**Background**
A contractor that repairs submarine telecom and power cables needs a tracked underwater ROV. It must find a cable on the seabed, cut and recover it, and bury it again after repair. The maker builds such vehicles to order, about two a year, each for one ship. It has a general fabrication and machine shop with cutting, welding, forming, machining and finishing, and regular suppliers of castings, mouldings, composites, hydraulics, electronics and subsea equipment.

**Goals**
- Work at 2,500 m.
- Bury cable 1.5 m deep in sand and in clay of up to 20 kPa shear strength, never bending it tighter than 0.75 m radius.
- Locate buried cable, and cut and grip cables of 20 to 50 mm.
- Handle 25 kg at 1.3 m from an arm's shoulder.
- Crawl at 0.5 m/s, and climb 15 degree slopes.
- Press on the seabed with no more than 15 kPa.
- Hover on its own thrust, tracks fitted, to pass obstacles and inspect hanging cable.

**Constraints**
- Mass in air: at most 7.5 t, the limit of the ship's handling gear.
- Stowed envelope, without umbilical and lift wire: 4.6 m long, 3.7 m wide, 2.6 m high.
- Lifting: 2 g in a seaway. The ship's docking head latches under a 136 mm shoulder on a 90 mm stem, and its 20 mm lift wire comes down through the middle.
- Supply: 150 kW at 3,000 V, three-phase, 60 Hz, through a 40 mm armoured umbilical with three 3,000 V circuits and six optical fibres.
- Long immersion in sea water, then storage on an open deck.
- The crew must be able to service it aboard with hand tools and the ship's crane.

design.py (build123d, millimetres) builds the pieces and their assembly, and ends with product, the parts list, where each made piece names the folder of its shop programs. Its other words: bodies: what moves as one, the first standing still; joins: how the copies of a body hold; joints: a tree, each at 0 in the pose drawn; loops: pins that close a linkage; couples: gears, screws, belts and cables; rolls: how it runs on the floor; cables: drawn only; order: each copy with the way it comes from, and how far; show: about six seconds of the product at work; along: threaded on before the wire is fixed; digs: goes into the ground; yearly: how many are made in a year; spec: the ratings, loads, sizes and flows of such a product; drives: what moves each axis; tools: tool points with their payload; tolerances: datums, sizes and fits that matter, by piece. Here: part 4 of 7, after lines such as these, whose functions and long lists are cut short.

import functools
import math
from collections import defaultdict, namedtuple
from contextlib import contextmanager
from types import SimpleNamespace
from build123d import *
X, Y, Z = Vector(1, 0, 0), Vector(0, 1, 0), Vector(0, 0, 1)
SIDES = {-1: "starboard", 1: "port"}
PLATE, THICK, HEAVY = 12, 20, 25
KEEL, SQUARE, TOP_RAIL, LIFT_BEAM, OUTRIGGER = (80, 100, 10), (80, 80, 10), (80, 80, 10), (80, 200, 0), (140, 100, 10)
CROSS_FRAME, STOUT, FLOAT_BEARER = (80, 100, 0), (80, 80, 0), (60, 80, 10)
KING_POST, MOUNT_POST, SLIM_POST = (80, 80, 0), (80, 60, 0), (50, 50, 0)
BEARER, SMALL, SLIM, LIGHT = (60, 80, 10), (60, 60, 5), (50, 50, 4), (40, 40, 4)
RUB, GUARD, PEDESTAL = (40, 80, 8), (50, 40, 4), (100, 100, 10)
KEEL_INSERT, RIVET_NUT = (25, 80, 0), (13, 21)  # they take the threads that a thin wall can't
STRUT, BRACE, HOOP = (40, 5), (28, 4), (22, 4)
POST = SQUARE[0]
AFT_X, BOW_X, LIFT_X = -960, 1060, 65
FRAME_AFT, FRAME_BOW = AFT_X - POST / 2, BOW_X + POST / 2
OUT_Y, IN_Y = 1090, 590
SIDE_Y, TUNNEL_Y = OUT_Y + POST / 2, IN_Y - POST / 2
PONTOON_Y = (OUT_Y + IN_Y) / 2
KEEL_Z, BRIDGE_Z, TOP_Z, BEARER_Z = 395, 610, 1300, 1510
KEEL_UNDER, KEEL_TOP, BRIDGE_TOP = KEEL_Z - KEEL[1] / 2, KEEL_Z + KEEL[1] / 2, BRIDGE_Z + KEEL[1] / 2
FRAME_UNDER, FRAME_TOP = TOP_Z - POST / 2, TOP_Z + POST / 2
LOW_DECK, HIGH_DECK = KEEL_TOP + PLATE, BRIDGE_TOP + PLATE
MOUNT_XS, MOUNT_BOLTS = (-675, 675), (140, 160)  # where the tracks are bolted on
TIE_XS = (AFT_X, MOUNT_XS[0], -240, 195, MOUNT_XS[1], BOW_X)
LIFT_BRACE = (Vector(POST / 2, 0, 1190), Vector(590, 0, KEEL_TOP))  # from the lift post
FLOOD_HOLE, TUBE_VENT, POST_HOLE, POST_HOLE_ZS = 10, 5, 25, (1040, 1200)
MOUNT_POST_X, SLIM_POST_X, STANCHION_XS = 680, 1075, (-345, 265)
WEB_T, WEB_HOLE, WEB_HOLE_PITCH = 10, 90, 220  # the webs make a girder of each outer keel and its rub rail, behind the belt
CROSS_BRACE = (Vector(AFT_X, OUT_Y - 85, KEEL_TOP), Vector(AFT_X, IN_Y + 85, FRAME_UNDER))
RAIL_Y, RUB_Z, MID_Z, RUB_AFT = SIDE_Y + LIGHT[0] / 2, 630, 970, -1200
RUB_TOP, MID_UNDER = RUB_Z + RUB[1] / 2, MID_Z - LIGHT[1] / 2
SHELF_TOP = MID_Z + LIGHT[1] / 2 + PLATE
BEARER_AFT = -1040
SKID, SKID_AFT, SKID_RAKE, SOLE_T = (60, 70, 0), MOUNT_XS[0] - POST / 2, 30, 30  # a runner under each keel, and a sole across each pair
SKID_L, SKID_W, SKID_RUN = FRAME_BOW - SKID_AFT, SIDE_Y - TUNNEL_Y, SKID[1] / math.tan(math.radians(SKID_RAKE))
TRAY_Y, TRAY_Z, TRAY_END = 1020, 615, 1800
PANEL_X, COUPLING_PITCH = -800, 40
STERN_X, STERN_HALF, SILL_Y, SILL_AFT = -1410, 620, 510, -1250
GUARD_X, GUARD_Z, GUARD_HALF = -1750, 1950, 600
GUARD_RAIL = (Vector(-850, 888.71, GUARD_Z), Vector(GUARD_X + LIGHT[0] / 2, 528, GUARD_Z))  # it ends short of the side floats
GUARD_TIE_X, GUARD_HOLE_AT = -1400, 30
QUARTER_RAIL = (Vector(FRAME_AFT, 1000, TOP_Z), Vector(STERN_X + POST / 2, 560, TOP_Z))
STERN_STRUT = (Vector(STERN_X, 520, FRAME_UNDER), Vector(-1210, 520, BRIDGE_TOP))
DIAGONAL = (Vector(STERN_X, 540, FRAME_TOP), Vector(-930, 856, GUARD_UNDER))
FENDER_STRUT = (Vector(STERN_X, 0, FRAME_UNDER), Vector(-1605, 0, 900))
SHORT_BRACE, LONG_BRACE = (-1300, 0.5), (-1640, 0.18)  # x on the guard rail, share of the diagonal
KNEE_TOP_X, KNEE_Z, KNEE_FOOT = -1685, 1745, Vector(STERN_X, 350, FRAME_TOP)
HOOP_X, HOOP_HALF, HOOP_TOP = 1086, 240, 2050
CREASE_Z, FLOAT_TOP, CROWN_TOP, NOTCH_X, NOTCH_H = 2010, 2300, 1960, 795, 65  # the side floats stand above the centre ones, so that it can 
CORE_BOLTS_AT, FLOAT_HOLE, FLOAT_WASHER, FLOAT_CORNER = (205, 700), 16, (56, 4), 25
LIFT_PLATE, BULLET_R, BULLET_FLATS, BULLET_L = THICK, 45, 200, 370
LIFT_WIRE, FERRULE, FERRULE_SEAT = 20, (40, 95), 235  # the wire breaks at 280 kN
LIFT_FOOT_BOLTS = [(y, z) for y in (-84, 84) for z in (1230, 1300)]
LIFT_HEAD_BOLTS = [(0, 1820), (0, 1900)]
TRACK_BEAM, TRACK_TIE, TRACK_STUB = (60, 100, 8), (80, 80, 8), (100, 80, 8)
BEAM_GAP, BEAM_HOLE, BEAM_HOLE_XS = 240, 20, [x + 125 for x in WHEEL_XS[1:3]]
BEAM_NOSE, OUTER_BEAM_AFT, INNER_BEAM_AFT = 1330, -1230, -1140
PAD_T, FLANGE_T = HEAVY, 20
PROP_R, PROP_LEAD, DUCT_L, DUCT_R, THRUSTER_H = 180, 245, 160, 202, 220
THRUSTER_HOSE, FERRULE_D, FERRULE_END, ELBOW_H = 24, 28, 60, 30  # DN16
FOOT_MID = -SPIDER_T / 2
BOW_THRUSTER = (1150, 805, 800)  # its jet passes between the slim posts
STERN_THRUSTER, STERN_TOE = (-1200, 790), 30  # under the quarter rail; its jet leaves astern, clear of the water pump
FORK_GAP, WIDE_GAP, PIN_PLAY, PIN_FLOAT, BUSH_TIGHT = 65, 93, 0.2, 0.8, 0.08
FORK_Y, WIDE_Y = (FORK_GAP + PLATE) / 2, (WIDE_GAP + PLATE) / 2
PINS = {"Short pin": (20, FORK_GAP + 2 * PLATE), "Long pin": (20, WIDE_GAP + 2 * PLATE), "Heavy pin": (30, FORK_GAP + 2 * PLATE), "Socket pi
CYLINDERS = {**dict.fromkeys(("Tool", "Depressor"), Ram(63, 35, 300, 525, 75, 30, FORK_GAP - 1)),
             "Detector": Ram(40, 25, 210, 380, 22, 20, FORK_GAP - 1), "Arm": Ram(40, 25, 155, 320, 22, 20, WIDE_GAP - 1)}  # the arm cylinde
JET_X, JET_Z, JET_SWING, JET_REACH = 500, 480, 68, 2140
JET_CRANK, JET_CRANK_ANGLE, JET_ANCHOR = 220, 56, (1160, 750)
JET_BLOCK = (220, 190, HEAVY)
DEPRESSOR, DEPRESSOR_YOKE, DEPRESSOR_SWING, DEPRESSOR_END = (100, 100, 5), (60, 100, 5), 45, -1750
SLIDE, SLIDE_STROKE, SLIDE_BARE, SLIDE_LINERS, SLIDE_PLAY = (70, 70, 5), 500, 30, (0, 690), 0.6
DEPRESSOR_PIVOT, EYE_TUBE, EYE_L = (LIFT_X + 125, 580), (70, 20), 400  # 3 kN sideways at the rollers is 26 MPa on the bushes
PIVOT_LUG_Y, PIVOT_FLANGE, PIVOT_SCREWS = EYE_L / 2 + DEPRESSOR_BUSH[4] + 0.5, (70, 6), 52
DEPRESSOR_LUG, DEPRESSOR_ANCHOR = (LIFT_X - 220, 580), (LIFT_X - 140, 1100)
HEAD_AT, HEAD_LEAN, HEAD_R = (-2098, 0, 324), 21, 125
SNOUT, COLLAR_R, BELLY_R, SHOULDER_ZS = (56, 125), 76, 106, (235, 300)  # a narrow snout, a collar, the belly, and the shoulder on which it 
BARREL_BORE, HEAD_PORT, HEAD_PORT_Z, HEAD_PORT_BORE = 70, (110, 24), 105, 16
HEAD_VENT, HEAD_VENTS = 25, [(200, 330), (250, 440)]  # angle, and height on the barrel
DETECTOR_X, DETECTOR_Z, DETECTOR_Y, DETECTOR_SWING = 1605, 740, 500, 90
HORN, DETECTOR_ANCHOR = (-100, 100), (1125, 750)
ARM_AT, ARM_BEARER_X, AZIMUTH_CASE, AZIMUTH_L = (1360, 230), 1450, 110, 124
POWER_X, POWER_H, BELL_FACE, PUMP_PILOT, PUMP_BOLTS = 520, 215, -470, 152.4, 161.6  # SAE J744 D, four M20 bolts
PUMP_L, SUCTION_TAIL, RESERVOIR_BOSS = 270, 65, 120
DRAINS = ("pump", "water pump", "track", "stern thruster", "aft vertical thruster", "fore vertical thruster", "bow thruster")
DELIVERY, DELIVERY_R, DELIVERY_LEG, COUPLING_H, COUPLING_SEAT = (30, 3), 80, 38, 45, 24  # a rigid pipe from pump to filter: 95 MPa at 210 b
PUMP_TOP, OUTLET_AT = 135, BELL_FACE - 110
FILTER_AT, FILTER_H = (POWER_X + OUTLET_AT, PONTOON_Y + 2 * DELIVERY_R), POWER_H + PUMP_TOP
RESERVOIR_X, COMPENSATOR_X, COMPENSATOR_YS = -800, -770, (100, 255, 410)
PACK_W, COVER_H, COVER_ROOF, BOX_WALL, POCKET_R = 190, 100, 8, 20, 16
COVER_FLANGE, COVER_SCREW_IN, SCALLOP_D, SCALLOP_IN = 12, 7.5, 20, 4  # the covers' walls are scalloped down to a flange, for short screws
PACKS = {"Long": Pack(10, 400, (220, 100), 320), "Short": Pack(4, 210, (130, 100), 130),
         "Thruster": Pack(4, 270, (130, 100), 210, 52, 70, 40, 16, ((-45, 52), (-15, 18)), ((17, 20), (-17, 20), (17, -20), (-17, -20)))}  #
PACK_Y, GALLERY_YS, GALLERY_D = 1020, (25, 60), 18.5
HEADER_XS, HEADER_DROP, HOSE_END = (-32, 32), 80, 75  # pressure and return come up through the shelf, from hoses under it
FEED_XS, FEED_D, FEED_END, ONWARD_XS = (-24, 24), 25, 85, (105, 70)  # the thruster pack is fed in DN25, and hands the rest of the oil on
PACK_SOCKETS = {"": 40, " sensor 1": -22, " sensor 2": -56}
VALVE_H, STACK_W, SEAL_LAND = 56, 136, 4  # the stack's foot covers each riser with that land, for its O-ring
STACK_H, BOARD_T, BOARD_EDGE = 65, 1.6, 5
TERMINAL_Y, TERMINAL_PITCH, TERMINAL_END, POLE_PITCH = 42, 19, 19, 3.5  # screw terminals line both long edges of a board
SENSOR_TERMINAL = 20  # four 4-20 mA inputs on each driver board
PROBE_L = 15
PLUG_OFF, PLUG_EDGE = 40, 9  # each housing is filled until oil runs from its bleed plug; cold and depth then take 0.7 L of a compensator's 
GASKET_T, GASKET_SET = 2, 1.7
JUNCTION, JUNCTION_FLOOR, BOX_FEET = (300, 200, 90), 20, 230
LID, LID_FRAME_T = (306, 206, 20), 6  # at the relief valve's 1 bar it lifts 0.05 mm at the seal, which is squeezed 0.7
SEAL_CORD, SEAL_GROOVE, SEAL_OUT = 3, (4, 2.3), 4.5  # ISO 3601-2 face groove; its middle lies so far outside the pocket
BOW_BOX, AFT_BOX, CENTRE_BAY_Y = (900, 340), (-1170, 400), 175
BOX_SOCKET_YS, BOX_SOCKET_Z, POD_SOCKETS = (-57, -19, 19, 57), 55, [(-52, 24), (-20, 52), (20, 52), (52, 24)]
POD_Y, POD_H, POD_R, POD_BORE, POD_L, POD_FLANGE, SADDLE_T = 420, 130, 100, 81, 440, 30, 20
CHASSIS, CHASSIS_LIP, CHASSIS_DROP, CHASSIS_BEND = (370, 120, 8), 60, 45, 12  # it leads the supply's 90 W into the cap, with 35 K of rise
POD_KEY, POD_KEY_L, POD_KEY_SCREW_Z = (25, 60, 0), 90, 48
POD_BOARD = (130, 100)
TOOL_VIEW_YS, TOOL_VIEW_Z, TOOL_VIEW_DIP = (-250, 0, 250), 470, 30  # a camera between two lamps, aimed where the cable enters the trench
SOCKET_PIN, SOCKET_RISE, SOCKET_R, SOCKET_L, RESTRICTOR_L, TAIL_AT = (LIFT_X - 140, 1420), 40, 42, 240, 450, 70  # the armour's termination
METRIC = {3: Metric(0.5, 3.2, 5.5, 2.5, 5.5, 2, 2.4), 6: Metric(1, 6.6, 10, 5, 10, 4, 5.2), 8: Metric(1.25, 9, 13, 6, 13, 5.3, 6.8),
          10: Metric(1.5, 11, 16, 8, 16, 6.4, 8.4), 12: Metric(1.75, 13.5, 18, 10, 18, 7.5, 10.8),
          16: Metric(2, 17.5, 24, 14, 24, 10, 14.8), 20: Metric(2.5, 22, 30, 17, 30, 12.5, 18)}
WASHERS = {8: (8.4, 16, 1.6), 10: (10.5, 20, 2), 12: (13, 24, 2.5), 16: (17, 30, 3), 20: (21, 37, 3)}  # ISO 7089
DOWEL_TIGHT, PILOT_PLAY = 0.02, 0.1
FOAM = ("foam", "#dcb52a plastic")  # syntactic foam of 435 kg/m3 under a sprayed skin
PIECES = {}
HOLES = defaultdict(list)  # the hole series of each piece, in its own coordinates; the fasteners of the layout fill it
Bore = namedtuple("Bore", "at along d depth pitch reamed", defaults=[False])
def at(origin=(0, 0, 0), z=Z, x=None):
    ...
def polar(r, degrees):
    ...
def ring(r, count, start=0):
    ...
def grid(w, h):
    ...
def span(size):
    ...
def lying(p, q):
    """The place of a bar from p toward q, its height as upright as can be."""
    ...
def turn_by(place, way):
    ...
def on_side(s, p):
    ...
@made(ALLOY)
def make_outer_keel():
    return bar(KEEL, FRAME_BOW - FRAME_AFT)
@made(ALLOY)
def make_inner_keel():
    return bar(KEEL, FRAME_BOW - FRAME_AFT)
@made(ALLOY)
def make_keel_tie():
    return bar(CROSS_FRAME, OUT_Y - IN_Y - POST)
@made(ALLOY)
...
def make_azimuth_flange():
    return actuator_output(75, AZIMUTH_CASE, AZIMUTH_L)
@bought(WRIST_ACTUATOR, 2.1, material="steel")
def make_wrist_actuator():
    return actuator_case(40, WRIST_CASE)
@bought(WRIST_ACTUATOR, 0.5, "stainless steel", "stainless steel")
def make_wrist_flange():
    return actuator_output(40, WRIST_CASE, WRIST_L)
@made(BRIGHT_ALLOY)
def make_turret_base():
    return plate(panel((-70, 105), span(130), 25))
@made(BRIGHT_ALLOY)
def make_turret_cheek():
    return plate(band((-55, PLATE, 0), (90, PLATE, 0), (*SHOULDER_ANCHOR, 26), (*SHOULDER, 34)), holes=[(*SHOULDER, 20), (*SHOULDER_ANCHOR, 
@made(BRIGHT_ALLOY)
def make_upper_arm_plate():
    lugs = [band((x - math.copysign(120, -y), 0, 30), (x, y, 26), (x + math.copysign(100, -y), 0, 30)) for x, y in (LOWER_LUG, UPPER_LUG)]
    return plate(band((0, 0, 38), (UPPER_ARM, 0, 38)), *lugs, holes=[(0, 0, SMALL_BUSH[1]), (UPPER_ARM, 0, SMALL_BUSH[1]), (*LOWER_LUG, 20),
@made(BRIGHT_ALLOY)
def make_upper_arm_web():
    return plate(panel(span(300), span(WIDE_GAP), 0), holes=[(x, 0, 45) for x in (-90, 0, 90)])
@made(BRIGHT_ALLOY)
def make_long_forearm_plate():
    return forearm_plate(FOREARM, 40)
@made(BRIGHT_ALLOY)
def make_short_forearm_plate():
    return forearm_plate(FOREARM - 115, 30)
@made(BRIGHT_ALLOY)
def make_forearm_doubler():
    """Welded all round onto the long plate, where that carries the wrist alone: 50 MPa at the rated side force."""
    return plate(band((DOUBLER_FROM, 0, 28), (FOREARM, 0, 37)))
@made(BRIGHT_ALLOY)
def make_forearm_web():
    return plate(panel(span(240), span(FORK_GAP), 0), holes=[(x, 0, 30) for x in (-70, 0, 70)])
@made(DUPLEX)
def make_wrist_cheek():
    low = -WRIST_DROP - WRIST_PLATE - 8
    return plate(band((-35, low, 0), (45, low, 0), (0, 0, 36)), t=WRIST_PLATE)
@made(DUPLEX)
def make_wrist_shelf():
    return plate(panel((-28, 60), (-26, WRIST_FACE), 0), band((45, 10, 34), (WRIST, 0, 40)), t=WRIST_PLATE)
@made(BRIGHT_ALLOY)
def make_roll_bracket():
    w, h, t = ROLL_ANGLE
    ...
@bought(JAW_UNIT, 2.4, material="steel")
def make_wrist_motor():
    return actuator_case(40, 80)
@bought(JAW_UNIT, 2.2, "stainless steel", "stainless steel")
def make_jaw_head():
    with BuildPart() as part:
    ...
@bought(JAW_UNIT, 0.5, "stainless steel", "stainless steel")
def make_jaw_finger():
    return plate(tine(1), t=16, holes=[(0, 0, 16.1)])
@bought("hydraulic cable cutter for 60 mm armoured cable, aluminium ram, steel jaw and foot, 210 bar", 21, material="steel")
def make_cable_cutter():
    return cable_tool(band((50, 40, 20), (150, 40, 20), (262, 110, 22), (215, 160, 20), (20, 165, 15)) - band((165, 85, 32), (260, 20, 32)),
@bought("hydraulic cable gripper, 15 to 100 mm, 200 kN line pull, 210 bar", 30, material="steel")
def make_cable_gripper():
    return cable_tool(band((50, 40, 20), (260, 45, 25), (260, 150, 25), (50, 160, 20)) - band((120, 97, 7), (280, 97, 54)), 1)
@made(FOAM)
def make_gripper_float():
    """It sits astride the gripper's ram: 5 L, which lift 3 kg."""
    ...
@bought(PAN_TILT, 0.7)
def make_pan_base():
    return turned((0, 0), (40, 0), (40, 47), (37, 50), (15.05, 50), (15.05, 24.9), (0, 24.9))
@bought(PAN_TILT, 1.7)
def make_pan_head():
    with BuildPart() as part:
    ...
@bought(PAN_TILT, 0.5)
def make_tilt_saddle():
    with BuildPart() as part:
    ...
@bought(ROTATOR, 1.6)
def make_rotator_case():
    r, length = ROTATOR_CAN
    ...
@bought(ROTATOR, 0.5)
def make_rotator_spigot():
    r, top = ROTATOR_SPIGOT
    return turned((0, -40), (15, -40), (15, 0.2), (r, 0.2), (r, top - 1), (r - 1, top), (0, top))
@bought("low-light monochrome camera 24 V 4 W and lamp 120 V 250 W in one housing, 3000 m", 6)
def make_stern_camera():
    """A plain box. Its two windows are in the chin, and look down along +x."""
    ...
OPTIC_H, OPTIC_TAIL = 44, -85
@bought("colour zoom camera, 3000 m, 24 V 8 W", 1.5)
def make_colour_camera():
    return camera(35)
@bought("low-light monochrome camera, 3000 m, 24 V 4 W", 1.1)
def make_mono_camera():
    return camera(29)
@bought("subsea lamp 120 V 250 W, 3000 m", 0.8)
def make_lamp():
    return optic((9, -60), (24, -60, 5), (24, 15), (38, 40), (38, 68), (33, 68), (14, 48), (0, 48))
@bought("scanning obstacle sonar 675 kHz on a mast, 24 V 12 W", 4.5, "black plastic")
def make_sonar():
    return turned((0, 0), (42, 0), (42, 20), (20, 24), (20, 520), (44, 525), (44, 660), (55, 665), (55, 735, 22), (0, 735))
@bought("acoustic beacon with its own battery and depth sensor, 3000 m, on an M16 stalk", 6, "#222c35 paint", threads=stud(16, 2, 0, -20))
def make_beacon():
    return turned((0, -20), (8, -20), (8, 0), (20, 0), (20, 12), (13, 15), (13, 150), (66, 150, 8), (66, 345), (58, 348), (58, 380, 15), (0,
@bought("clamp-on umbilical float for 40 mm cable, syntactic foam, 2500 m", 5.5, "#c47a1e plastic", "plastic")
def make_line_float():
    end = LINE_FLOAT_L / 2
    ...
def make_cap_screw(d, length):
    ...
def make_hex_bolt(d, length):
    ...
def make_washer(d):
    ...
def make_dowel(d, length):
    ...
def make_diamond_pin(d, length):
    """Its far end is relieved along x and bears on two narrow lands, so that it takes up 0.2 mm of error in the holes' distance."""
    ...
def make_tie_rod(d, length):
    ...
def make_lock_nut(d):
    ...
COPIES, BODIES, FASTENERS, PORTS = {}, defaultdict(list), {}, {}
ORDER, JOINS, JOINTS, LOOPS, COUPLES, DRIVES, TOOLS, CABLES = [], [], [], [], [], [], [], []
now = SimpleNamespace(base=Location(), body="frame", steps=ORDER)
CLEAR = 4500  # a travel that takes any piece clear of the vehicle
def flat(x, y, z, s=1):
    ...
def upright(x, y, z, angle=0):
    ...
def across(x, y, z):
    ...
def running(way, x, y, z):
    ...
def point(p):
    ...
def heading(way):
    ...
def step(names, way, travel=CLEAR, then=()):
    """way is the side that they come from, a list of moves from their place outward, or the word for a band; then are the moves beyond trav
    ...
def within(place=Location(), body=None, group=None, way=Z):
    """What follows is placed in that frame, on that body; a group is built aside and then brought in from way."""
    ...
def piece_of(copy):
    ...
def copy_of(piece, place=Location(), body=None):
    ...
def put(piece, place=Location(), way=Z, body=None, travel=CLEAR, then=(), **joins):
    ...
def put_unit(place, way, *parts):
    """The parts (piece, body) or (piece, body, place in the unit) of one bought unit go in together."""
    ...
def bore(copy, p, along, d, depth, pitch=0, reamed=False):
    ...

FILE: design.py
def fastener(name, standard, make, *sizes):
    PIECES[name] = {"bought": f"{standard} {name.split()[-1]}", "material": "stainless steel 316", "finish": "stainless steel"}
    FASTENERS[name] = functools.partial(make, *sizes)
    return name


def washers(d, seats, out, travel, then=()):
    washer = fastener(f"Washer M{d}", "ISO7089", make_washer, d)
    step([copy_of(washer, at(p, out)) for p in seats], out, travel, then)
    return WASHERS[d][2]


def pin_pair(d, length, seats, along):
    """A round pin, and a diamond pin that is relieved toward it: each piece with its place."""
    pieces = fastener(f"Dowel {d}x{length}", "ISO2338", make_dowel, d, length), fastener(f"Diamond pin {d}x{length}", "diamond locating pin, stainless, with ground m6 shank,", make_diamond_pin, d, length)
    return [(piece, at(p, along, Vector(seats[1]) - Vector(seats[0]))) for piece, p in zip(pieces, seats)]


def dowels(d, seats, out, grip, through, into):
    """Two pins that clock a bolted face and carry its torque, driven flush through the grip and one diameter into what lies under it."""
    names = [copy_of(*pin) for pin in pin_pair(d, grip + d, seats, -out)]
    step(names, out, grip + d + 10)
    for name, p in zip(names, seats):
        JOINS.append([name, through, "press"])
        for copy in (through, into):
            bore(copy, p, -out, d - DOWEL_TIGHT * (copy == through), grip + d + 1, reamed="folder" in PIECES[piece_of(copy)])


def bolt(d, length, seats, out, grip, through, into=None, hexagon=False, then=(), washer=False, spare=10):
    """Screws with their heads at seats: clearance holes through the grip, then a thread in into, or else washers and lock nuts."""
    packed = washers(d, seats, out, length + 10, then) if washer else 0
    m, seats, grip = METRIC[d], [Vector(p) + out * packed for p in seats], grip + packed
    screw = fastener(f"Hex bolt M{d}x{length}", "ISO4017", make_hex_bolt, d, length) if hexagon else fastener(f"Cap screw M{d}x{length}", "ISO4762", make_cap_screw, d, length)
    step([copy_of(screw, at(p, out)) for p in seats], out, length + spare, then)
    for p in seats:
        for copy in through:
            bore(copy, p, -out, m.clear, grip)
        if into:
            bore(into, p - out * grip, -out, d, length - grip + 2 * m.pitch, m.pitch)
    if not into:
        grip += washers(d, [p - out * grip for p in seats], -out, length - grip + 5)
        nut = fastener(f"Lock nut M{d}", "ISO7040", make_lock_nut, d)
        step([copy_of(nut, at(p - out * grip, -out)) for p in seats], -out, length - grip + 5)


def screw_in(piece, seats, out, into, x=None, then=()):
    """Fittings that are screwed in by their own stud."""
    thread = PIECES[piece]["threads"][0]
    names = [copy_of(piece, at(p, out, x)) for p in seats]
    step(names, out, 10 - thread["to"][2], then)
    for p in seats:
        bore(into, p, -out, thread["d"], 2 * thread["pitch"] - thread["to"][2], thread["pitch"])
    return names


def vent(piece, p, out, housing, wall=BOX_WALL):
    """A plug or a relief valve, with its way through the wall."""
    screw_in(piece, [p], out, housing)
    if wall > COVER_ROOF:
        bore(housing, p, -out, 6, wall)


def rivet_nut(p, out, tube):
    bore(tube, p, -out, *RIVET_NUT)
    return put("Rivet nut", at(p, -out), out, travel=150, crimp=[tube])


def tie_rod(p, out, grip, through, on_foam=(True, False), then=()):
    """An M12 rod that goes in at p, with a lock nut at each end; where an end bears on foam, its washer is a broad one."""
    p, length = Vector(p), 10 * math.ceil(grip / 10 + 4.4)
    for copy in through:
        bore(copy, p, -out, FLOAT_HOLE if PIECES[piece_of(copy)]["material"] == FOAM[0] else METRIC[12].clear, grip)
    put(fastener(f"Tie rod M12x{length}", "ROD", make_tie_rod, 12, length), at(p + out * (length - grip) / 2, out), out, travel=length)
    for seat, way, foam, moves in zip((p, p - out * grip), (out, -out), on_foam, ((), then)):
        if foam:
            put("Float washer", at(seat + way * FLOAT_WASHER[1] / 2, way), way, travel=30, then=moves)
        packed = FLOAT_WASHER[1] if foam else washers(12, [seat], way, 30, moves)
        put(fastener("Lock nut M12", "ISO7040", make_lock_nut, 12), at(seat + way * packed, way), way, travel=30, then=moves)


def port(name, p, out, body=None):
    """Where a hose or cable meets a unit, and the way that it leaves."""
    PORTS[name] = [body or now.body, point(p), heading(out)]


def lead(d, *stops, finish="grey plastic"):
    """A loom on one body, through stops (point, direction)."""
    CABLES.append({"d": d, "finish": finish, "through": [[now.body, point(p), heading(way.normalized())] for p, way in stops]})


def joint(name, on, p, axis, limits=None, kind="hinge", **words):
    JOINTS.append({"name": name, "type": kind, "on": on, "moves": name, "at": point(p), "axis": heading(axis), **({"range": list(limits)} if limits else {}), **words})


def drive(name, by, rated, peak, speed, brake=True):
    """A cylinder is rated where its lever is shortest. Only the tracks have true brakes: elsewhere a load-holding valve or a worm holds the joint"""
    DRIVES.append({"joint": name, "by": list(by), "rated": rated, "peak": peak, "speed": speed, "brake": brake})


def pinned(piece, p, body, s=-1, then=()):
    """A pin along y through p, put in from the side s, and its circlip."""
    d, grip = PINS[piece]
    place = at(p, Y * -s)
    name = put(piece, place, Y * s, body, grip + 20, then)
    put({20: "Small circlip", 30: "Large circlip"}[d], place * Pos(0, 0, grip / 2 + PIN_FLOAT + 0.05), Y * -s, body, 20, snap=[name])


def cylinder(kind, name, limits, pivot, anchor, lever, on, reverse=False, roll=0):
    """A cylinder in the plane y = const from anchor, on the body on, to lever, which the hinge name turns about pivot through limits."""
    c, barrel, ram = CYLINDERS[kind], f"{name} cylinder", f"{name} rod"
    pivot, anchor, lever = Vector(pivot), Vector(anchor), Vector(lever)
    lines = [pivot + (lever - pivot).rotate(Axis.Y, -(limits[0] + (limits[1] - limits[0]) * k / 60)) - anchor for k in range(61)]
    swing = [(lever - anchor).get_signed_angle(line, -Y) for line in lines]
    stroke = [line.length - (lever - anchor).length for line in lines]
    (rear, rear_body), (front, front_body) = [(anchor, on), (lever, name)][::-1 if reverse else 1]
    out = (front - rear).length - c.closed
    joint(barrel, rear_body, rear, -Y, (min(swing) - reverse * limits[1] - 0.5, max(swing) - reverse * limits[0] + 0.5))
    joint(ram, barrel, front, (front - rear).normalized(), (min(stroke) - 0.5, max(stroke) + 0.5), "slide")
    LOOPS.append({"between": [ram, front_body], "at": point(front), "axis": heading(Y)})
    place = lying(rear, front) * Rot(roll, 0, 0)
    with within(place, barrel):
        port(barrel, (c.closed - 0.9 * c.pin - 72, 0, c.bore / 2 + 19), Z)
        port(f"{barrel} transducer", (c.closed - 0.9 * c.pin - 94, 0, c.bore / 2 + 19), Z)
    return [copy_of(f"{kind} cylinder barrel", place, barrel), copy_of(f"{kind} cylinder rod", place * Pos(out, 0, 0), ram)]


UNDER_FOOT = at((0, -THRUSTER_H - THICK / 2, FOOT_MID), Y, X)  # a thruster's pad


def under_keels(y):
    return running(X, SKID_AFT + SKID_RUN / 2, y, KEEL_UNDER - SKID[1] / 2)


def weld_frame():
    """TIG welded in a jig, from the keels up."""
    f = SimpleNamespace(keel={}, post={}, deck={}, pedestal={}, pad={}, rail={}, shelf={}, bearer={}, tray={}, centre={}, hanger={}, pivot={}, insert={}, lug={}, webs={}, brace={}, box_seat={}, runner={})
    for s in SIDES:
        with within(group=f"{SIDES[s]} pontoon" if s > 0 else None, way=Y * s):
            f.keel[s, IN_Y] = put("Inner keel", running(X, FRAME_AFT, s * IN_Y, KEEL_Z))
            insert = running(X, JET_X - JET_BLOCK[0] / 2, s * (TUNNEL_Y + KEEL[2] + KEEL_INSERT[0] / 2), KEEL_Z)
            f.insert[s] = put("Keel insert", insert, X, weld=[f.keel[s, IN_Y]])
            ties = [put("Keel tie", running(Y * s, x, s * (IN_Y + POST / 2), KEEL_Z), weld=[f.keel[s, IN_Y]]) for x in TIE_XS]
            f.keel[s, OUT_Y] = put("Outer keel", running(X, FRAME_AFT, s * OUT_Y, KEEL_Z), weld=ties)
            for x, y in ((AFT_X, IN_Y), (AFT_X, OUT_Y), (LIFT_X, IN_Y), (BOW_X, IN_Y)):
                f.post[s, x, y] = put("Post", running(Z, x, s * y, KEEL_TOP), weld=[f.keel[s, y]])
            for piece, x, section in (("Mount post", MOUNT_POST_X, MOUNT_POST), ("Slim post", SLIM_POST_X, SLIM_POST)):
                f.post[s, x, OUT_Y] = put(piece, running(Z, x, s * (SIDE_Y - section[0] / 2), KEEL_TOP), weld=[f.keel[s, OUT_Y]])
            f.webs[s] = [put(f"{end} keel web", upright(0, s * (SIDE_Y - WEB_T / 2), 0), weld=[f.keel[s, OUT_Y], f.post[s, MOUNT_POST_X, OUT_Y], f.post[s, x, OUT_Y]])
                         for end, x in (("Aft", AFT_X), ("Fore", SLIM_POST_X))]
            f.brace[s] = put("Cross brace", lying(*(on_side(s, p) for p in CROSS_BRACE)), weld=ties[:1])
            f.deck[s] = put("Pontoon deck", flat(0, s * PONTOON_Y, KEEL_TOP + PLATE / 2, s), weld=[f.keel[s, IN_Y], f.keel[s, OUT_Y], *ties[1:-1]])
            for e in (-1, 1):
                put("Lift brace", Pos(LIFT_X, s * (TUNNEL_Y + BEARER[0] / 2), 0) * Rot(0, 0, 90 - 90 * e) * lying(*LIFT_BRACE), weld=[f.post[s, LIFT_X, IN_Y], f.keel[s, IN_Y]])
            pedestal = put("Thruster pedestal", running(Z, FRAME_BOW + PEDESTAL[0] / 2, s * BOW_THRUSTER[1], KEEL_TOP - KEEL[1]), X, weld=ties[-1:])
            f.pedestal[s] = put("Thruster pad", bow_thruster(s) * UNDER_FOOT, weld=[pedestal])
            for x in MOUNT_XS:
                f.pad[s, x] = put("Track pad", at((x, s * (SIDE_Y + PAD_T / 2), KEEL_Z), Y * s, X), Y * s, weld=[f.keel[s, OUT_Y]])
            for k, y in ((-1, IN_Y), (1, OUT_Y)):
                f.runner[s, k * s] = put("Skid runner", under_keels(s * (PONTOON_Y + k * (SKID_W - SKID[0]) / 2)), -Z, weld=[f.keel[s, y]])
        if s < 0:
            f.bridge = {x: put("Bridge", running(Y, x, -TUNNEL_Y, BRIDGE_Z), weld=[f.post[s, x, IN_Y]]) for x in (AFT_X, LIFT_X, BOW_X)}
    JOINS.extend([bridge, f.post[1, x, IN_Y], "weld"] for x, bridge in f.bridge.items())
    king = put("King post", running(Z, LIFT_X, 0, BRIDGE_TOP), weld=[f.bridge[LIFT_X]])
    pad = put("Anchor pad", across(LIFT_X - (POST + PLATE) / 2, 0, DEPRESSOR_ANCHOR[1]), -X, weld=[king])
    sills = {s: put("Stern sill", running(X, SILL_AFT, s * SILL_Y, BRIDGE_Z), -X, weld=[f.bridge[AFT_X]]) for s in SIDES}
    outriggers = {s: put("Outrigger", running(X, FRAME_BOW, s * DETECTOR_Y, BRIDGE_Z), X, weld=[f.bridge[BOW_X]]) for s in SIDES}
    stern_tie = put("Stern tie", running(Y, SILL_AFT + 32, KEEL[0] / 2 - SILL_Y, BRIDGE_TOP - SMALL[1] / 2), weld=sills.values())
    bow_tie = put("Bow tie", running(Y, JET_ANCHOR[0] + 60, OUTRIGGER[0] / 2 - DETECTOR_Y, BRIDGE_Z), weld=outriggers.values())
    arm_bearer = put("Arm bearer", running(Y, ARM_BEARER_X, OUTRIGGER[0] / 2 - DETECTOR_Y, BRIDGE_TOP - RUB[1] / 2), weld=outriggers.values())
    f.stern_deck = put("Stern deck", flat(AFT_X, 0, HIGH_DECK - PLATE / 2), weld=[f.bridge[AFT_X], stern_tie, *sills.values()])
    f.bow_deck = put("Bow deck", flat(BOW_X, 0, HIGH_DECK - PLATE / 2), weld=[f.bridge[BOW_X], bow_tie, arm_bearer, *outriggers.values()])
    for s in SIDES:
        put("Depressor anchor lug", upright(DEPRESSOR_ANCHOR[0], s * FORK_Y, DEPRESSOR_ANCHOR[1], 90), -X, weld=[pad])
        put("Jet anchor lug", upright(JET_ANCHOR[0], s * FORK_Y, JET_ANCHOR[1]), weld=[f.bow_deck])
        put("Detector anchor lug", upright(DETECTOR_ANCHOR[0], s * FORK_Y - DETECTOR_Y, DETECTOR_ANCHOR[1]), weld=[f.bow_deck])
        for k in SIDES:
            f.pivot[s, k] = put("Detector pivot lug", upright(DETECTOR_X, s * DETECTOR_Y + k * WIDE_Y, DETECTOR_Z), weld=[outriggers[s]])
        f.centre[s] = put("Centre deck", flat(LIFT_X, 0, HIGH_DECK - PLATE / 2, s), weld=[f.bridge[LIFT_X]])
        f.lug[s] = put("Depressor pivot lug", upright(DEPRESSOR_PIVOT[0], s * (PIVOT_LUG_Y + HEAVY / 2), DEPRESSOR_PIVOT[1]), -Z, weld=[f.bridge[LIFT_X], f.centre[s]])
    f.optics = [put("Camera bracket", upright(BOW_X, y + OPTIC_H + PLATE / 2, TOOL_VIEW_Z), -Z, weld=[f.bridge[BOW_X]]) for y in TOOL_VIEW_YS]
    for s in SIDES:
        outer = [f.post[s, x, OUT_Y] for x in (AFT_X, MOUNT_POST_X, SLIM_POST_X)]
        rub = put("Rub rail", running(X, RUB_AFT, s * RAIL_Y, RUB_Z), Y * s, weld=outer + f.webs[s])
        stanchions = [put("Stanchion", running(Z, x, s * RAIL_Y, RUB_TOP), weld=[rub]) for x in STANCHION_XS]
        mid = put("Mid rail", running(X, FRAME_AFT, s * RAIL_Y, MID_Z), weld=outer + stanchions)
        if s < 0:
            f.panel = put("Fill panel", upright(PANEL_X, -RAIL_Y, (RUB_TOP + MID_UNDER) / 2), -Y, weld=[rub, mid])
        bearers = [put("Shelf bearer", running(Y * s, x, s * (IN_Y + POST / 2), MID_Z), weld=[mid, post])
                   for x, post in ((AFT_X + (POST + LIGHT[0]) / 2, outer[0]), (LIFT_X, f.post[s, LIFT_X, IN_Y]))]
        f.shelf[s] = put("Valve shelf", flat(0, s * PACK_Y, SHELF_TOP - PLATE / 2, s), weld=[mid, *bearers])
    f.lift_beam = put("Lift beam", running(Y, LIFT_X, -TUNNEL_Y, FRAME_TOP - LIFT_BEAM[1] / 2), weld=[king, *(f.post[s, LIFT_X, IN_Y] for s in SIDES)])
    ties = {}
    for s in SIDES:
        for y in (IN_Y, OUT_Y):
            f.rail[s, y] = put("Top rail", running(X, FRAME_AFT, s * y, TOP_Z), weld=[p for key, p in f.post.items() if (key[0], key[2]) == (s, y)] + [f.lift_beam] * (y == IN_Y))
        for x in (AFT_X, LIFT_X, BOW_X):
            ties[s, x] = put("Top tie", running(Y * s, x, s * (IN_Y + POST / 2), TOP_Z), weld=[f.rail[s, IN_Y], f.rail[s, OUT_Y]] + [f.brace[s]] * (x == AFT_X))
        put("Nose bearer", running(-X, FRAME_BOW, s * OUT_Y, FRAME_TOP + NOTCH_H / 2), weld=[f.rail[s, OUT_Y]])
    f.beam = beams = {x: put("Top beam", running(Y * e, x, -e * TUNNEL_Y, TOP_Z), weld=[f.rail[s, IN_Y] for s in SIDES]) for e, x in ((1, AFT_X), (-1, BOW_X))} | {LIFT_X: f.lift_beam}
    f.lamp_shelf = put("Lamp shelf", flat(FRAME_BOW, 0, TOP_Z), X, weld=[beams[BOW_X], *(ties[s, BOW_X] for s in SIDES)])
    for s in SIDES:
        stubs = [put("Stub post", running(Z, x, s * TUNNEL_Y, FRAME_TOP), weld=[beam, f.rail[s, IN_Y]]) for x, beam in beams.items()]
        f.bearer[s] = put("Float bearer", running(X, BEARER_AFT, s * TUNNEL_Y, BEARER_Z), weld=stubs)
        put("Lamp guard", upright(FRAME_BOW, s * (SIDE_Y - PLATE / 2), TOP_Z), X, weld=[f.rail[s, OUT_Y], f.lamp_shelf])
        f.box_seat[s, "lamp"] = put("Box bracket", across(FRAME_BOW + PLATE / 2, s * TUNNEL_Y, BEARER_Z), X, weld=[f.bearer[s]])
        arm = put("Tray arm", running(X, FRAME_BOW, s * (SIDE_Y - SLIM[0] / 2), TRAY_Z - (PLATE + SLIM[1]) / 2), X, weld=[f.post[s, SLIM_POST_X, OUT_Y]])
        f.tray[s] = put("Tool tray", flat(FRAME_BOW, s * TRAY_Y, TRAY_Z, s), X, weld=[arm])
    put("Sonar hoop", Pos(HOOP_X, 0, FRAME_TOP), weld=[beams[BOW_X]])

    mirrored = lambda s, line: lying(*(on_side(s, p) for p in line))
    quarters = {s: put("Quarter rail", mirrored(s, QUARTER_RAIL) * Rot(90 - 90 * s, 0, 0), -X, weld=[ties[s, AFT_X]]) for s in SIDES}
    struts = [put("Stern strut", mirrored(s, STERN_STRUT), -X, weld=[sills[s]]) for s in SIDES]
    f.stern_rail = put("Stern rail", running(Y, STERN_X, -STERN_HALF, TOP_Z), weld=[*quarters.values(), *struts])
    f.fender = put("Fender strut", lying(*FENDER_STRUT), -X, weld=[f.stern_rail])
    guards = []
    for s, side in SIDES.items():
        f.hanger[s] = put("Thruster pad", stern_thruster(s) * UNDER_FOOT, Y * s, weld=[quarters[s]])
        f.box_seat[s, "aft"] = put("Box shelf", Pos(0, s * AFT_BOX[1], FRAME_TOP + PLATE / 2), weld=[beams[AFT_X], f.stern_rail])
        diagonal = put("Guard diagonal", mirrored(s, DIAGONAL), weld=[f.stern_rail])
        braces = [put(f"{side.capitalize()} {size} brace", lying(*brace_line(s, *where)[:2]), brace_line(s, *where)[2], weld=[diagonal]) for size, where in (("short", SHORT_BRACE), ("long", LONG_BRACE))]
        knee = put("Knee strut", mirrored(s, (KNEE, KNEE_FOOT)), -X, weld=[f.stern_rail])
        toward = on_side(s, KNEE_FOOT - KNEE)
        knee = put("Knee post", at(on_side(s, KNEE_TOP), Vector(toward.X, toward.Y, 0), -Z), weld=[knee])
        post = put("Guard post", mirrored(s, GUARD_POST), turn_by(mirrored(s, GUARD_POST), X), weld=[f.stern_rail])
        guards.append(put("Guard rail", mirrored(s, GUARD_RAIL) * Rot(90 - 90 * s, 0, 0), weld=[diagonal, knee, post, *braces]))
    put("Guard bar", running(Y, GUARD_X, -GUARD_HALF, GUARD_Z), weld=guards)
    put("Guard tie", lying(on_side(-1, GUARD_TIE_END), GUARD_TIE_END), weld=guards)
    return f


def drill_flood_holes():
    """Every section that is welded shut floods through a hole, or the sea would crush it"""
    braces = [f"{side.capitalize()} {size} brace" for side in SIDES.values() for size in ("short", "long")]
    shut = [(KEEL, "Bow tie"), (RUB, "Arm bearer"), (SQUARE, "Top beam"), (BEARER, "Lift brace", "Quarter rail"),
            (FLOAT_BEARER, "Stub post"), (SMALL, "Stern tie"), (SLIM, "Guard diagonal", "Cross brace"), (LIGHT, "Stanchion", "Shelf bearer"), (STRUT, "Stern strut"),
            (BRACE, "Guard tie", "Guard post", "Knee strut", *braces), (TRACK_TIE, "Track tie"), (TRACK_STUB, "Track stub"),
            (DEPRESSOR, "Depressor arm"), (SLIDE, "Depressor slide"), (DEPRESSOR_YOKE, "Depressor yoke")]
    for section, *pieces in shut:
        for piece in pieces:
            HOLES[piece].append(Bore((30 if section in (TRACK_STUB, DEPRESSOR_YOKE) else 100, 0, -section[-2] / 2), (0, 0, 1), TUBE_VENT if section == BRACE else FLOOD_HOLE, section[-1] + 3, 0))
    HOLES["Sonar hoop"] += [Bore((-HOOP[0] / 2, s * HOOP_HALF, 30), (1, 0, 0), TUBE_VENT, HOOP[1] + 3, 0) for s in SIDES]
    HOLES["Head barrel"].append(Bore((BELLY_R, 0, 60), (-1, 0, 0), FLOOD_HOLE, BELLY_R - BARREL_BORE + 3, 0))  # drains it on deck
    HOLES["Head barrel"] += [Bore((*polar(HEAD_R, angle), z), (*polar(-1, angle), 0), HEAD_VENT, HEAD_R - BARREL_BORE + 3, 0) for angle, z in HEAD_VENTS]
    HOLES["Outer track beam"] += [Bore((x - OUTER_BEAM_AFT, -TRACK_BEAM[0] / 2, 0), (0, 1, 0), BEAM_HOLE, TRACK_BEAM[0], 0) for x in BEAM_HOLE_XS]
    HOLES["Guard rail"].append(Bore((GUARD_HOLE_AT, -GUARD[0] / 2, 0), (0, 1, 0), BEAM_HOLE, GUARD[0], 0))
    HOLES["Post"] += [Bore((z - KEEL_TOP, -POST / 2, 0), (0, 1, 0), POST_HOLE, POST, 0) for z in POST_HOLE_ZS]


def bow_thruster(s):
    aft = Vector(-1, s, 0).normalized()
    return at((BOW_THRUSTER[0], s * BOW_THRUSTER[1], BOW_THRUSTER[2]), aft, Z.cross(aft))


def stern_thruster(s):
    astern = Vector(polar(-1, s * STERN_TOE))
    return at((STERN_THRUSTER[0], s * STERN_THRUSTER[1], FRAME_UNDER - THICK - THRUSTER_H), astern, astern.cross(Z))


def fit_lift_point(f):
    face = LIFT_BEAM[0] / 2 + LIFT_PLATE
    plates = []
    for e, end, rib in ((-1, "aft", "Umbilical lug"), (1, "fore", "Lift gusset")):
        with within(Pos(LIFT_X, 0, 0) * Rot(0, 0, 90 - 90 * e), group=f"{end} lift plate"):
            plates.append(put("Lift plate", across(face - LIFT_PLATE / 2, 0, FRAME_TOP)))
            for s in SIDES:
                put(rib, upright(face, s * WIDE_Y, 0), X, weld=plates[-1:])
    bolt(20, 150, [(LIFT_X + face, *p) for p in LIFT_FOOT_BOLTS], X, 2 * face, [*plates, f.lift_beam], hexagon=True, then=[X * 200, Z * CLEAR])
    with within(Pos(LIFT_X, 0, LIFT_HEAD_BOLTS[0][1] - 50), group="lift bullet"):
        bullet = put("Lift bullet")
        bore(bullet, (0, 0, 0), Z, FERRULE[0], FERRULE_SEAT)
        bore(bullet, (0, 0, BULLET_L), -Z, LIFT_WIRE + 2, BULLET_L - FERRULE_SEAT + 1)
        put("Wire ferrule", Pos(0, 0, FERRULE_SEAT - FERRULE[1]), -Z)
        port("lift wire", (0, 0, FERRULE_SEAT), Z)
        port("crane", (0, 0, BULLET_L + 150), -Z)
    bolt(20, 150, [(LIFT_X + face, *p) for p in LIFT_HEAD_BOLTS], X, 2 * face, [*plates, bullet], hexagon=True)


def fit_umbilical():
    """The armour pulls on the lift plates, and swings the socket up toward the ship; only the slack cores go on to the gland."""
    name, pivot = "umbilical socket", (SOCKET_PIN[0], 0, SOCKET_PIN[1])
    with within(Pos(pivot) * Rot(0, SOCKET_RISE, 180), name):
        put("Armour socket", way=[X * 100, turn_by(Rot(0, SOCKET_RISE, 0), Z * CLEAR)])
        port("armour", (SOCKET_L + RESTRICTOR_L, 0, 0), X)
        port("cores", (TAIL_AT, 0, -SOCKET_R - 10), -Z)
    pinned("Socket pin", pivot, "frame", then=[Z * CLEAR])
    joint(name, "frame", pivot, Y, (0, 90 - SOCKET_RISE), slack=True)


def fit_valve_pack(f, s, duty, size, x):
    pack, name = PACKS[size], f"{SIDES[s]} {duty} pack"
    end, corner, deck = pack.length / 2, pack.board[0] / 2 - TERMINAL_END, pack.height
    level, rim, top = deck + STACK_H + BOARD_T, deck + GASKET_SET, deck + GASKET_SET + COVER_H
    sump = Vector(math.ceil(corner / pack.pitch) * pack.pitch, -62, deck + 8)  # between two valves, where water would gather
    with within(Pos(x, s * PACK_Y, SHELF_TOP) * Rot(0, 0, 90 - 90 * s)):
        with within(group=name, way=Y):
            block = put(f"{size} manifold")
            stack = put(f"{size} valve stack", Pos(0, 0, deck))
            bolt(6, 65, [(valve + dx, y, deck + VALVE_H) for valve in stations(pack) for dx, y in pack.screws], Z, VALVE_H, [stack], block)
            screw_in("Water probe", [sump], Z, stack)
            board = put("Long driver board" if size == "Long" else "Short driver board", Pos(0, 0, deck + STACK_H))
            bolt(3, 8, [(*p, level) for p in board_holes(pack.board)], Z, BOARD_T, [board], stack)
            seal = put(f"{size} gasket", Pos(0, 0, deck + GASKET_T / 2))
            cover = put(f"{size} cover", flat(0, 0, top, -1))
            bolt(6, 30, [(*p, rim + COVER_FLANGE) for p in cover_screws(pack)], Z, COVER_FLANGE + GASKET_SET, [cover, seal], block)
            screw_in("Hose connector", [(x, -PACK_W / 2, top - 35) for x in PACK_SOCKETS.values()], -Y, cover)
            vent("Oil plug", (0, PACK_W / 2 - BOX_WALL - 10, top), Z, cover, COVER_ROOF)
            vent("Oil plug", (-PLUG_OFF, PACK_W / 2, rim + PLUG_EDGE), Y, cover)
            vent("Relief valve", (PLUG_OFF, PACK_W / 2, top - COVER_ROOF - PLUG_EDGE), Y, cover)
            if size == "Thruster":
                for k, valve in enumerate(stations(pack)[::s], 1):
                    for line, (_, z) in zip("AB", pack.outlets):
                        screw_in("Hose end", [(valve, -PACK_W / 2, z)], -Y, block, X)
                        port(f"{name} {k}{line}", (valve, -PACK_W / 2 - FERRULE_END, z), -Y)
            else:
                couplings = put(f"{size} coupling plate", upright(0, -PACK_W / 2, 0), -Y)
                bolt(8, 25, [(valve + pack.pitch / 2, -PACK_W / 2 - PLATE, pack.gallery) for valve in stations(pack)[::2]], -Y, PLATE, [couplings], block)
                for k, valve in enumerate(stations(pack)[::s], 1):
                    port(f"{name} {k}", (valve, -PACK_W / 2 - PLATE - 20, pack.gallery), -Y)
            for k in (-1, 1):
                screw_in("Gallery plug", [(k * end, y, pack.gallery) for y in GALLERY_YS], X * k, block)
        bolt(10, 30, [(foot, -30, -PLATE) for foot in span(pack.feet)], -Z, PLATE, [f.shelf[s]], block, then=[Z * -80, Y * CLEAR])
        fit_headers(name, s, size, block)
        for socket, dx in PACK_SOCKETS.items():
            port(name + socket, (dx, -PACK_W / 2 - 42, top - 35), -Y)
        lead(4, ((40, 18 - PACK_W / 2, top - 35), Y), ((20, -57, level + 8), -X), ((-corner, -TERMINAL_Y, level), -Z - X))
        for k, dx in enumerate(list(PACK_SOCKETS.values())[1:]):
            lead(2.5, ((dx, 18 - PACK_W / 2, top - 35), Y), ((dx + 8, -64, level + 4), X + Y), ((SENSOR_TERMINAL - k * POLE_PITCH, -TERMINAL_Y, level), Y - Z))
        for terminal, coil in zip(valve_terminals(pack), stations(pack)):
            lead(2.5, ((terminal, TERMINAL_Y, level), Y + Z / 2 + X * (coil - terminal) / 20), ((coil, 62, deck + 53), X * (coil - terminal) / 60 - Z))
        lead(2, ((corner, -TERMINAL_Y, level), Z - Y), (sump + Z * 45, -Z), (sump + Z * PROBE_L, -Z))


def fit_headers(name, s, size, block):
    """Pressure and return under a manifold: in at the thruster pack, through tees, and to an end at the short pack."""
    gallery = PACKS[size].gallery
    for line, y, dx, feed, onward in zip(("pressure", "return"), GALLERY_YS, HEADER_XS, FEED_XS, ONWARD_XS):
        fittings = [("Header elbow" if size == "Short" else "Header tee", dx, 16, s)]
        if size == "Thruster":
            dx = -s * onward
            fittings = [("Gallery plug", -dx, 16, s), ("Header elbow", dx, 16, -s), ("Feed hose end", feed, FEED_D, s)]
            port(f"{name} {line} in", (feed, y, -FEED_END), -Z)
        else:
            port(f"{name} {line} in", (dx + s * HOSE_END, y, -HEADER_DROP), X * s)
        port(f"{name} {line} out", (dx - s * HOSE_END, y, -HEADER_DROP), X * -s)
        for piece, x, way, k in fittings:
            screw_in(piece, [(x, y, 0)], -Z, block, X * k, [Z * -150, Y * (PONTOON_Y - PACK_Y - y), X * s * CLEAR])
            bore(block, (x, y, 0), Z, way, gallery - 2)


def by_the_bow(x):
    """The way out of a pontoon for what ends at x: along the deck, and up over the bow thruster's pedestal."""
    return [X * (BOW_X - POST - x), Z * 175, X * CLEAR]


def fit_reservoir(f, s):
    side = SIDES[s]
    tank = put("Reservoir", Pos(RESERVOIR_X, s * PONTOON_Y, LOW_DECK), by_the_bow(RESERVOIR_X + RESERVOIR_BOSS))
    bolt(10, 25, [(RESERVOIR_X, s * PONTOON_Y + y, KEEL_TOP) for y in span(160)], -Z, PLATE, [f.deck[s]], tank)
    outlet = Vector(RESERVOIR_X + RESERVOIR_BOSS, s * PONTOON_Y, LOW_DECK + POWER_H)
    screw_in("Suction tail", [outlet], X, tank)
    port(f"{side} reservoir outlet", outlet + X * SUCTION_TAIL, X)
    for unit, (x, y) in zip(DRAINS, ring(75, len(DRAINS), 60)):
        port(f"{side} {unit} drain end", (RESERVOIR_X + x, s * (PONTOON_Y + y), LOW_DECK + 415), Z)
    for name, out in (("inlet", X), ("return", Vector(polar(1, -120 * s)))):
        port(f"{side} reservoir {name}", Vector(RESERVOIR_X, s * PONTOON_Y, LOW_DECK + 350) + out * 115, out)
    port(f"{side} oil level", (RESERVOIR_X, s * PONTOON_Y, LOW_DECK + 440), Z)

def fit_power_unit(f, s):
    side, under = SIDES[s], KEEL_TOP
    name, foot = f"{side} power unit", Vector(FILTER_AT[0], s * FILTER_AT[1], LOW_DECK)
    oil_filter = put("Oil filter", Pos(foot), [Y * s * (PONTOON_Y - FILTER_AT[1]), *by_the_bow(foot.X + 55)])
    bolt(10, 25, [(foot.X + x, foot.Y, under) for x in span(60)], -Z, PLATE, [f.deck[s]], oil_filter)
    for line, angle in (("outlet", 20), ("branch", 250)):
        out = Vector(polar(1, s * angle))
        port(f"{side} filter {line}", foot + Z * 45 + out * 55, out)
    with within(at((POWER_X, s * PONTOON_Y, LOW_DECK + POWER_H), X, Y), group=name, way=[X * 130, Z * 128, X * 190, Z * 45, X * CLEAR]):
        motor = put_unit(Location(), Z, ("Power motor", None), ("Power motor shaft", name))
        pump = put_unit(Pos(0, 0, BELL_FACE), -Z, ("Main pump", None), ("Main pump shaft", name))
        bolt(20, 50, [(*p, BELL_FACE - 20) for p in grid(PUMP_BOLTS, PUMP_BOLTS)], -Z, 20, pump[:1], motor[0])
        joint(name, "frame", (0, 0, -300), Z)
        drive(name, motor, 400, 900, 10800, False)
        port(f"{side} motor", (0, 225, 250), Y)
        port(f"{side} motor oil", (0, 200, -320), Y)
        screw_in("Suction tail", [(0, 0, BELL_FACE - PUMP_L)], -Z, pump[0])
        port(f"{side} pump inlet", (0, 0, BELL_FACE - PUMP_L - SUCTION_TAIL), -Z)
        port(f"{side} pump drain", (0, 100, BELL_FACE - 240), -Z)
        port(f"{side} pump pilot", (0, PUMP_TOP, BELL_FACE - 200), Y)
    bolt(16, 35, [(POWER_X + x, s * PONTOON_Y + y, under) for x, y in grid(500, 240)], -Z, PLATE, [f.deck[s]], motor[0], True)
    with within(Pos(foot - Y * (s * DELIVERY_R) + Z * FILTER_H)):
        inlet = screw_in("Pipe coupling", [Y * (s * DELIVERY_R)], Z, oil_filter, then=[Y * (-2 * s * DELIVERY_R), Z * CLEAR])
        outlet = screw_in("Pipe coupling", [Y * (-s * DELIVERY_R)], Z, pump[0])
        put("Delivery pipe", Pos(0, 0, COUPLING_SEAT), [Z * (COUPLING_H - COUPLING_SEAT + 1), Y * (-2 * s * DELIVERY_R), Z * CLEAR], crimp=inlet + outlet)


def fit_junction_box(name, place, way, seat, hand=1, piece="Junction box", then=()):
    """Sockets a to d are at the end -x, or at +x if hand is -1; the drain and the relief valve are at +y."""
    (length, width, height), power = JUNCTION, piece == "Termination box"
    with within(place, group=name, way=way):
        box = put(piece)
        if power:  # the umbilical's earth cores end on the rail, and the strap bonds the box to the frame
            strap = put("Earth strap", Pos(100, -width / 2, 0), -Y)
            bolt(8, 12, [(100, -width / 2 - 2, 42)], -Y, 2, [strap], box)
        rail = put("Power terminal rail" if power else "Terminal rail", Pos(0, 0, JUNCTION_FLOOR))
        bolt(6, 16, [(x, 0, JUNCTION_FLOOR + 6) for x in span(180)], Z, 6, [rail], box)
        put("Lid seal", Pos(0, 0, height - SEAL_GROOVE[1] / 2))
        lid = put("Junction lid", Pos(0, 0, height + LID[2] / 2))
        frame = put("Lid frame", Pos(0, 0, height + LID[2] + LID_FRAME_T / 2))
        bolt(6, 40, [(*p, height + LID[2] + LID_FRAME_T) for p in LID_SCREWS], Z, LID[2] + LID_FRAME_T, [frame, lid], box)
        vent("Oil plug", (0, BOX_WALL + 12 - width / 2, height + LID[2]), Z, lid, LID[2])
        for fitting, x in zip(("Oil plug", "Relief valve"), span(2 * PLUG_OFF)):
            vent(fitting, (x, width / 2, JUNCTION_FLOOR + PLUG_EDGE), Y, box)
        for k, ends in ((-hand, "abcd"), (hand, "efgh")):
            gland = k < 0 and power
            for y in (0,) if gland else BOX_SOCKET_YS:
                side, flank = math.copysign(1, y), TERMINAL_ROW[1] / 2
                terminal = ((k * 58, side * flank, BOX_SOCKET_Z), X * -k - Y * side) if abs(y) > flank else ((k * TERMINAL_ROW[0] / 2, y / 2, BOX_SOCKET_Z), X * -k)
                lead(6, ((k * (length / 2 - 18), y, BOX_SOCKET_Z), X * -k), terminal)
            if gland:
                screw_in("Umbilical gland", [(-length / 2, 0, BOX_SOCKET_Z)], -X, box)
                port("umbilical", (-length / 2 - 50, 0, BOX_SOCKET_Z), -X)
            for letter, y in zip(ends, BOX_SOCKET_YS[-1:] if gland else BOX_SOCKET_YS):
                screw_in("Power connector" if power and letter in "egh" else "Fibre connector" if power and letter == "f" else "Hose connector", [(k * length / 2, y, BOX_SOCKET_Z)], X * k, box)
                port(f"{name} {letter}", (k * (length / 2 + 42), y, BOX_SOCKET_Z), X * k)
    with within(place):
        bolt(6, 20, [(x, 0, -PLATE) for x in span(BOX_FEET)], -Z, PLATE, [seat], box, then=then)
        if power:
            bolt(8, 12, [(100, -width / 2 - 19, 2)], Z, 2, [strap], seat)


def fit_pod(f, s):
    name, end, caps = f"{SIDES[s]} pod", POD_L / 2, {}
    with within(Pos(LIFT_X, s * POD_Y, HIGH_DECK + POD_H)):
        with within(group=name, way=[Z * 140, X * CLEAR]):
            tube = put("Pod tube", across(0, 0, 0))
            saddles = [put("Pod saddle", across(e * (end - SADDLE_T / 2), 0, 0), X * e) for e in (-1, 1)]
            for e, ends in ((-1, "abcd"), (1, "efgh")):
                with within(Rot(0, 0, 90 - 90 * e) * Pos(end, 0, 0)):
                    with within(group=f"{name} cap {ends}", way=X):
                        cap = caps[e] = put("Pod cap", across(0, 0, 0))
                        put("Pod seal", across(-14, 0, 0), -X)
                        for letter, p in zip(ends, POD_SOCKETS[::e * s]):
                            screw_in({(1, "e"): "Supply connector", (-1, "b"): "Depth sensor", (-1, "e"): "Fibre connector"}.get((s, letter), "Bulkhead connector"), [(POD_FLANGE, *p)], X, cap)
                            bore(cap, (POD_FLANGE, *p), -X, 10, POD_FLANGE + 25)
                            port(f"{name} {letter}", (POD_FLANGE + 42, *p), X)
                        if e > 0:
                            fit_chassis(name, cap, "Power supply" if s > 0 else "Gyro unit")
                    bolt(6, 45, [(POD_FLANGE, *p) for p in ring(POD_R - 9, 4, 45)], X, POD_FLANGE, [cap], tube)
        for e, saddle_ in zip((-1, 1), saddles):
            bolt(8, 35, [(e * (end - SADDLE_T / 2), y, -POD_H - PLATE) for y in span(170)], -Z, PLATE, [f.centre[s]], saddle_)
            with within(Rot(0, 0, 90 - 90 * e) * Pos(end + POD_FLANGE + POD_KEY[0] / 2, 0, -POD_H)):
                key = put("Pod key", running(Y, 0, -POD_KEY_L / 2, POD_KEY[1] / 2), [X * 60, Z * CLEAR])
                bolt(8, 40, [(POD_KEY[0] / 2, y, POD_KEY_SCREW_Z) for y in span(50)], X, POD_KEY[0], [key], caps[e])
                bolt(8, 25, [(0, y, -PLATE) for y in span(66)], -Z, PLATE, [f.centre[s]], key)


def fit_chassis(name, cap, unit):
    t, board_at, unit_at = CHASSIS[2], 300, 110
    with within(Pos(-25, 0, -CHASSIS_DROP) * Rot(0, 0, 180)):
        chassis = put("Pod chassis", way=X)
        bolt(8, 25, [(t, y, CHASSIS_DROP - 5) for y in (-35, 0, 35)], X, t, [chassis], cap)
        posts = [(board_at + x, y, t) for x, y in board_holes(POD_BOARD)]
        standoffs = screw_in("Standoff", posts, Z, chassis)
        board = put("Controller board", Pos(board_at, 0, t + 10))
        for p, standoff in zip(posts, standoffs):
            bolt(3, 6, [Vector(p) + Z * (10 + BOARD_T)], Z, BOARD_T, [board], standoff)
        box = put(unit, Pos(unit_at, 0, t))
        bolt(6, 20, [(unit_at + x, 0, 0) for x in span(120)], -Z, t, [chassis], box)
        level, corner, face, sunk = t + 10 + BOARD_T, POD_BOARD[0] / 2 - TERMINAL_END, unit_at + 85, POD_FLANGE + 25 - 18
        far, probe, earth = POD_L - 50, Vector(face + 22, 0, t), Vector(face + 22, -50, t)
        roof = t + (60 if unit == "Power supply" else 30)
        for y, z in POD_SOCKETS:  # all sockets, the 120 V feed and the fibres among them, are wired to the unit, which hands the board only 24 V and signals
            lead(6, ((-sunk, y, z + CHASSIS_DROP), X), ((6, y, z + CHASSIS_DROP), X), ((40, 0.85 * y, max(z + CHASSIS_DROP - 4, roof + 14)), X), ((80, 0.7 * y, roof), X - Z))
            lead(4, ((far + sunk, y, z + CHASSIS_DROP), -X), ((far - 20, y, z + CHASSIS_DROP), -X), ((face + 45, 0.6 * y, t + 40), -X - Z / 4), ((face, 0.6 * y, t + 25), -X))
        lead(6, ((board_at + corner, -TERMINAL_Y, level), Z - X), ((board_at, -30, level + 20), -X), ((face, -22, t + 16), -X))
        lead(4, ((board_at + corner, TERMINAL_Y, level), Z - X), ((board_at, 30, level + 20), -X), ((face, 22, t + 16), -X))  # the 4-20 mA pairs
        lead(4, ((board_at - corner, -TERMINAL_Y, level), Z - X), ((face + 30, -25, level + 12), Y - X), ((face, -10, t + 12), -X))
        lead(2, ((board_at - corner, TERMINAL_Y, level), Z - X - Y), (probe + Z * PROBE_L, -Z))
        screw_in("Water probe", [probe], Z, chassis)
        bolt(8, 10, [earth], Z, 0, [], chassis, washer=True)  # the earth core's own screw
        lead(3, ((face, -42, t + 20), X), (earth + Z * 10, -Z))
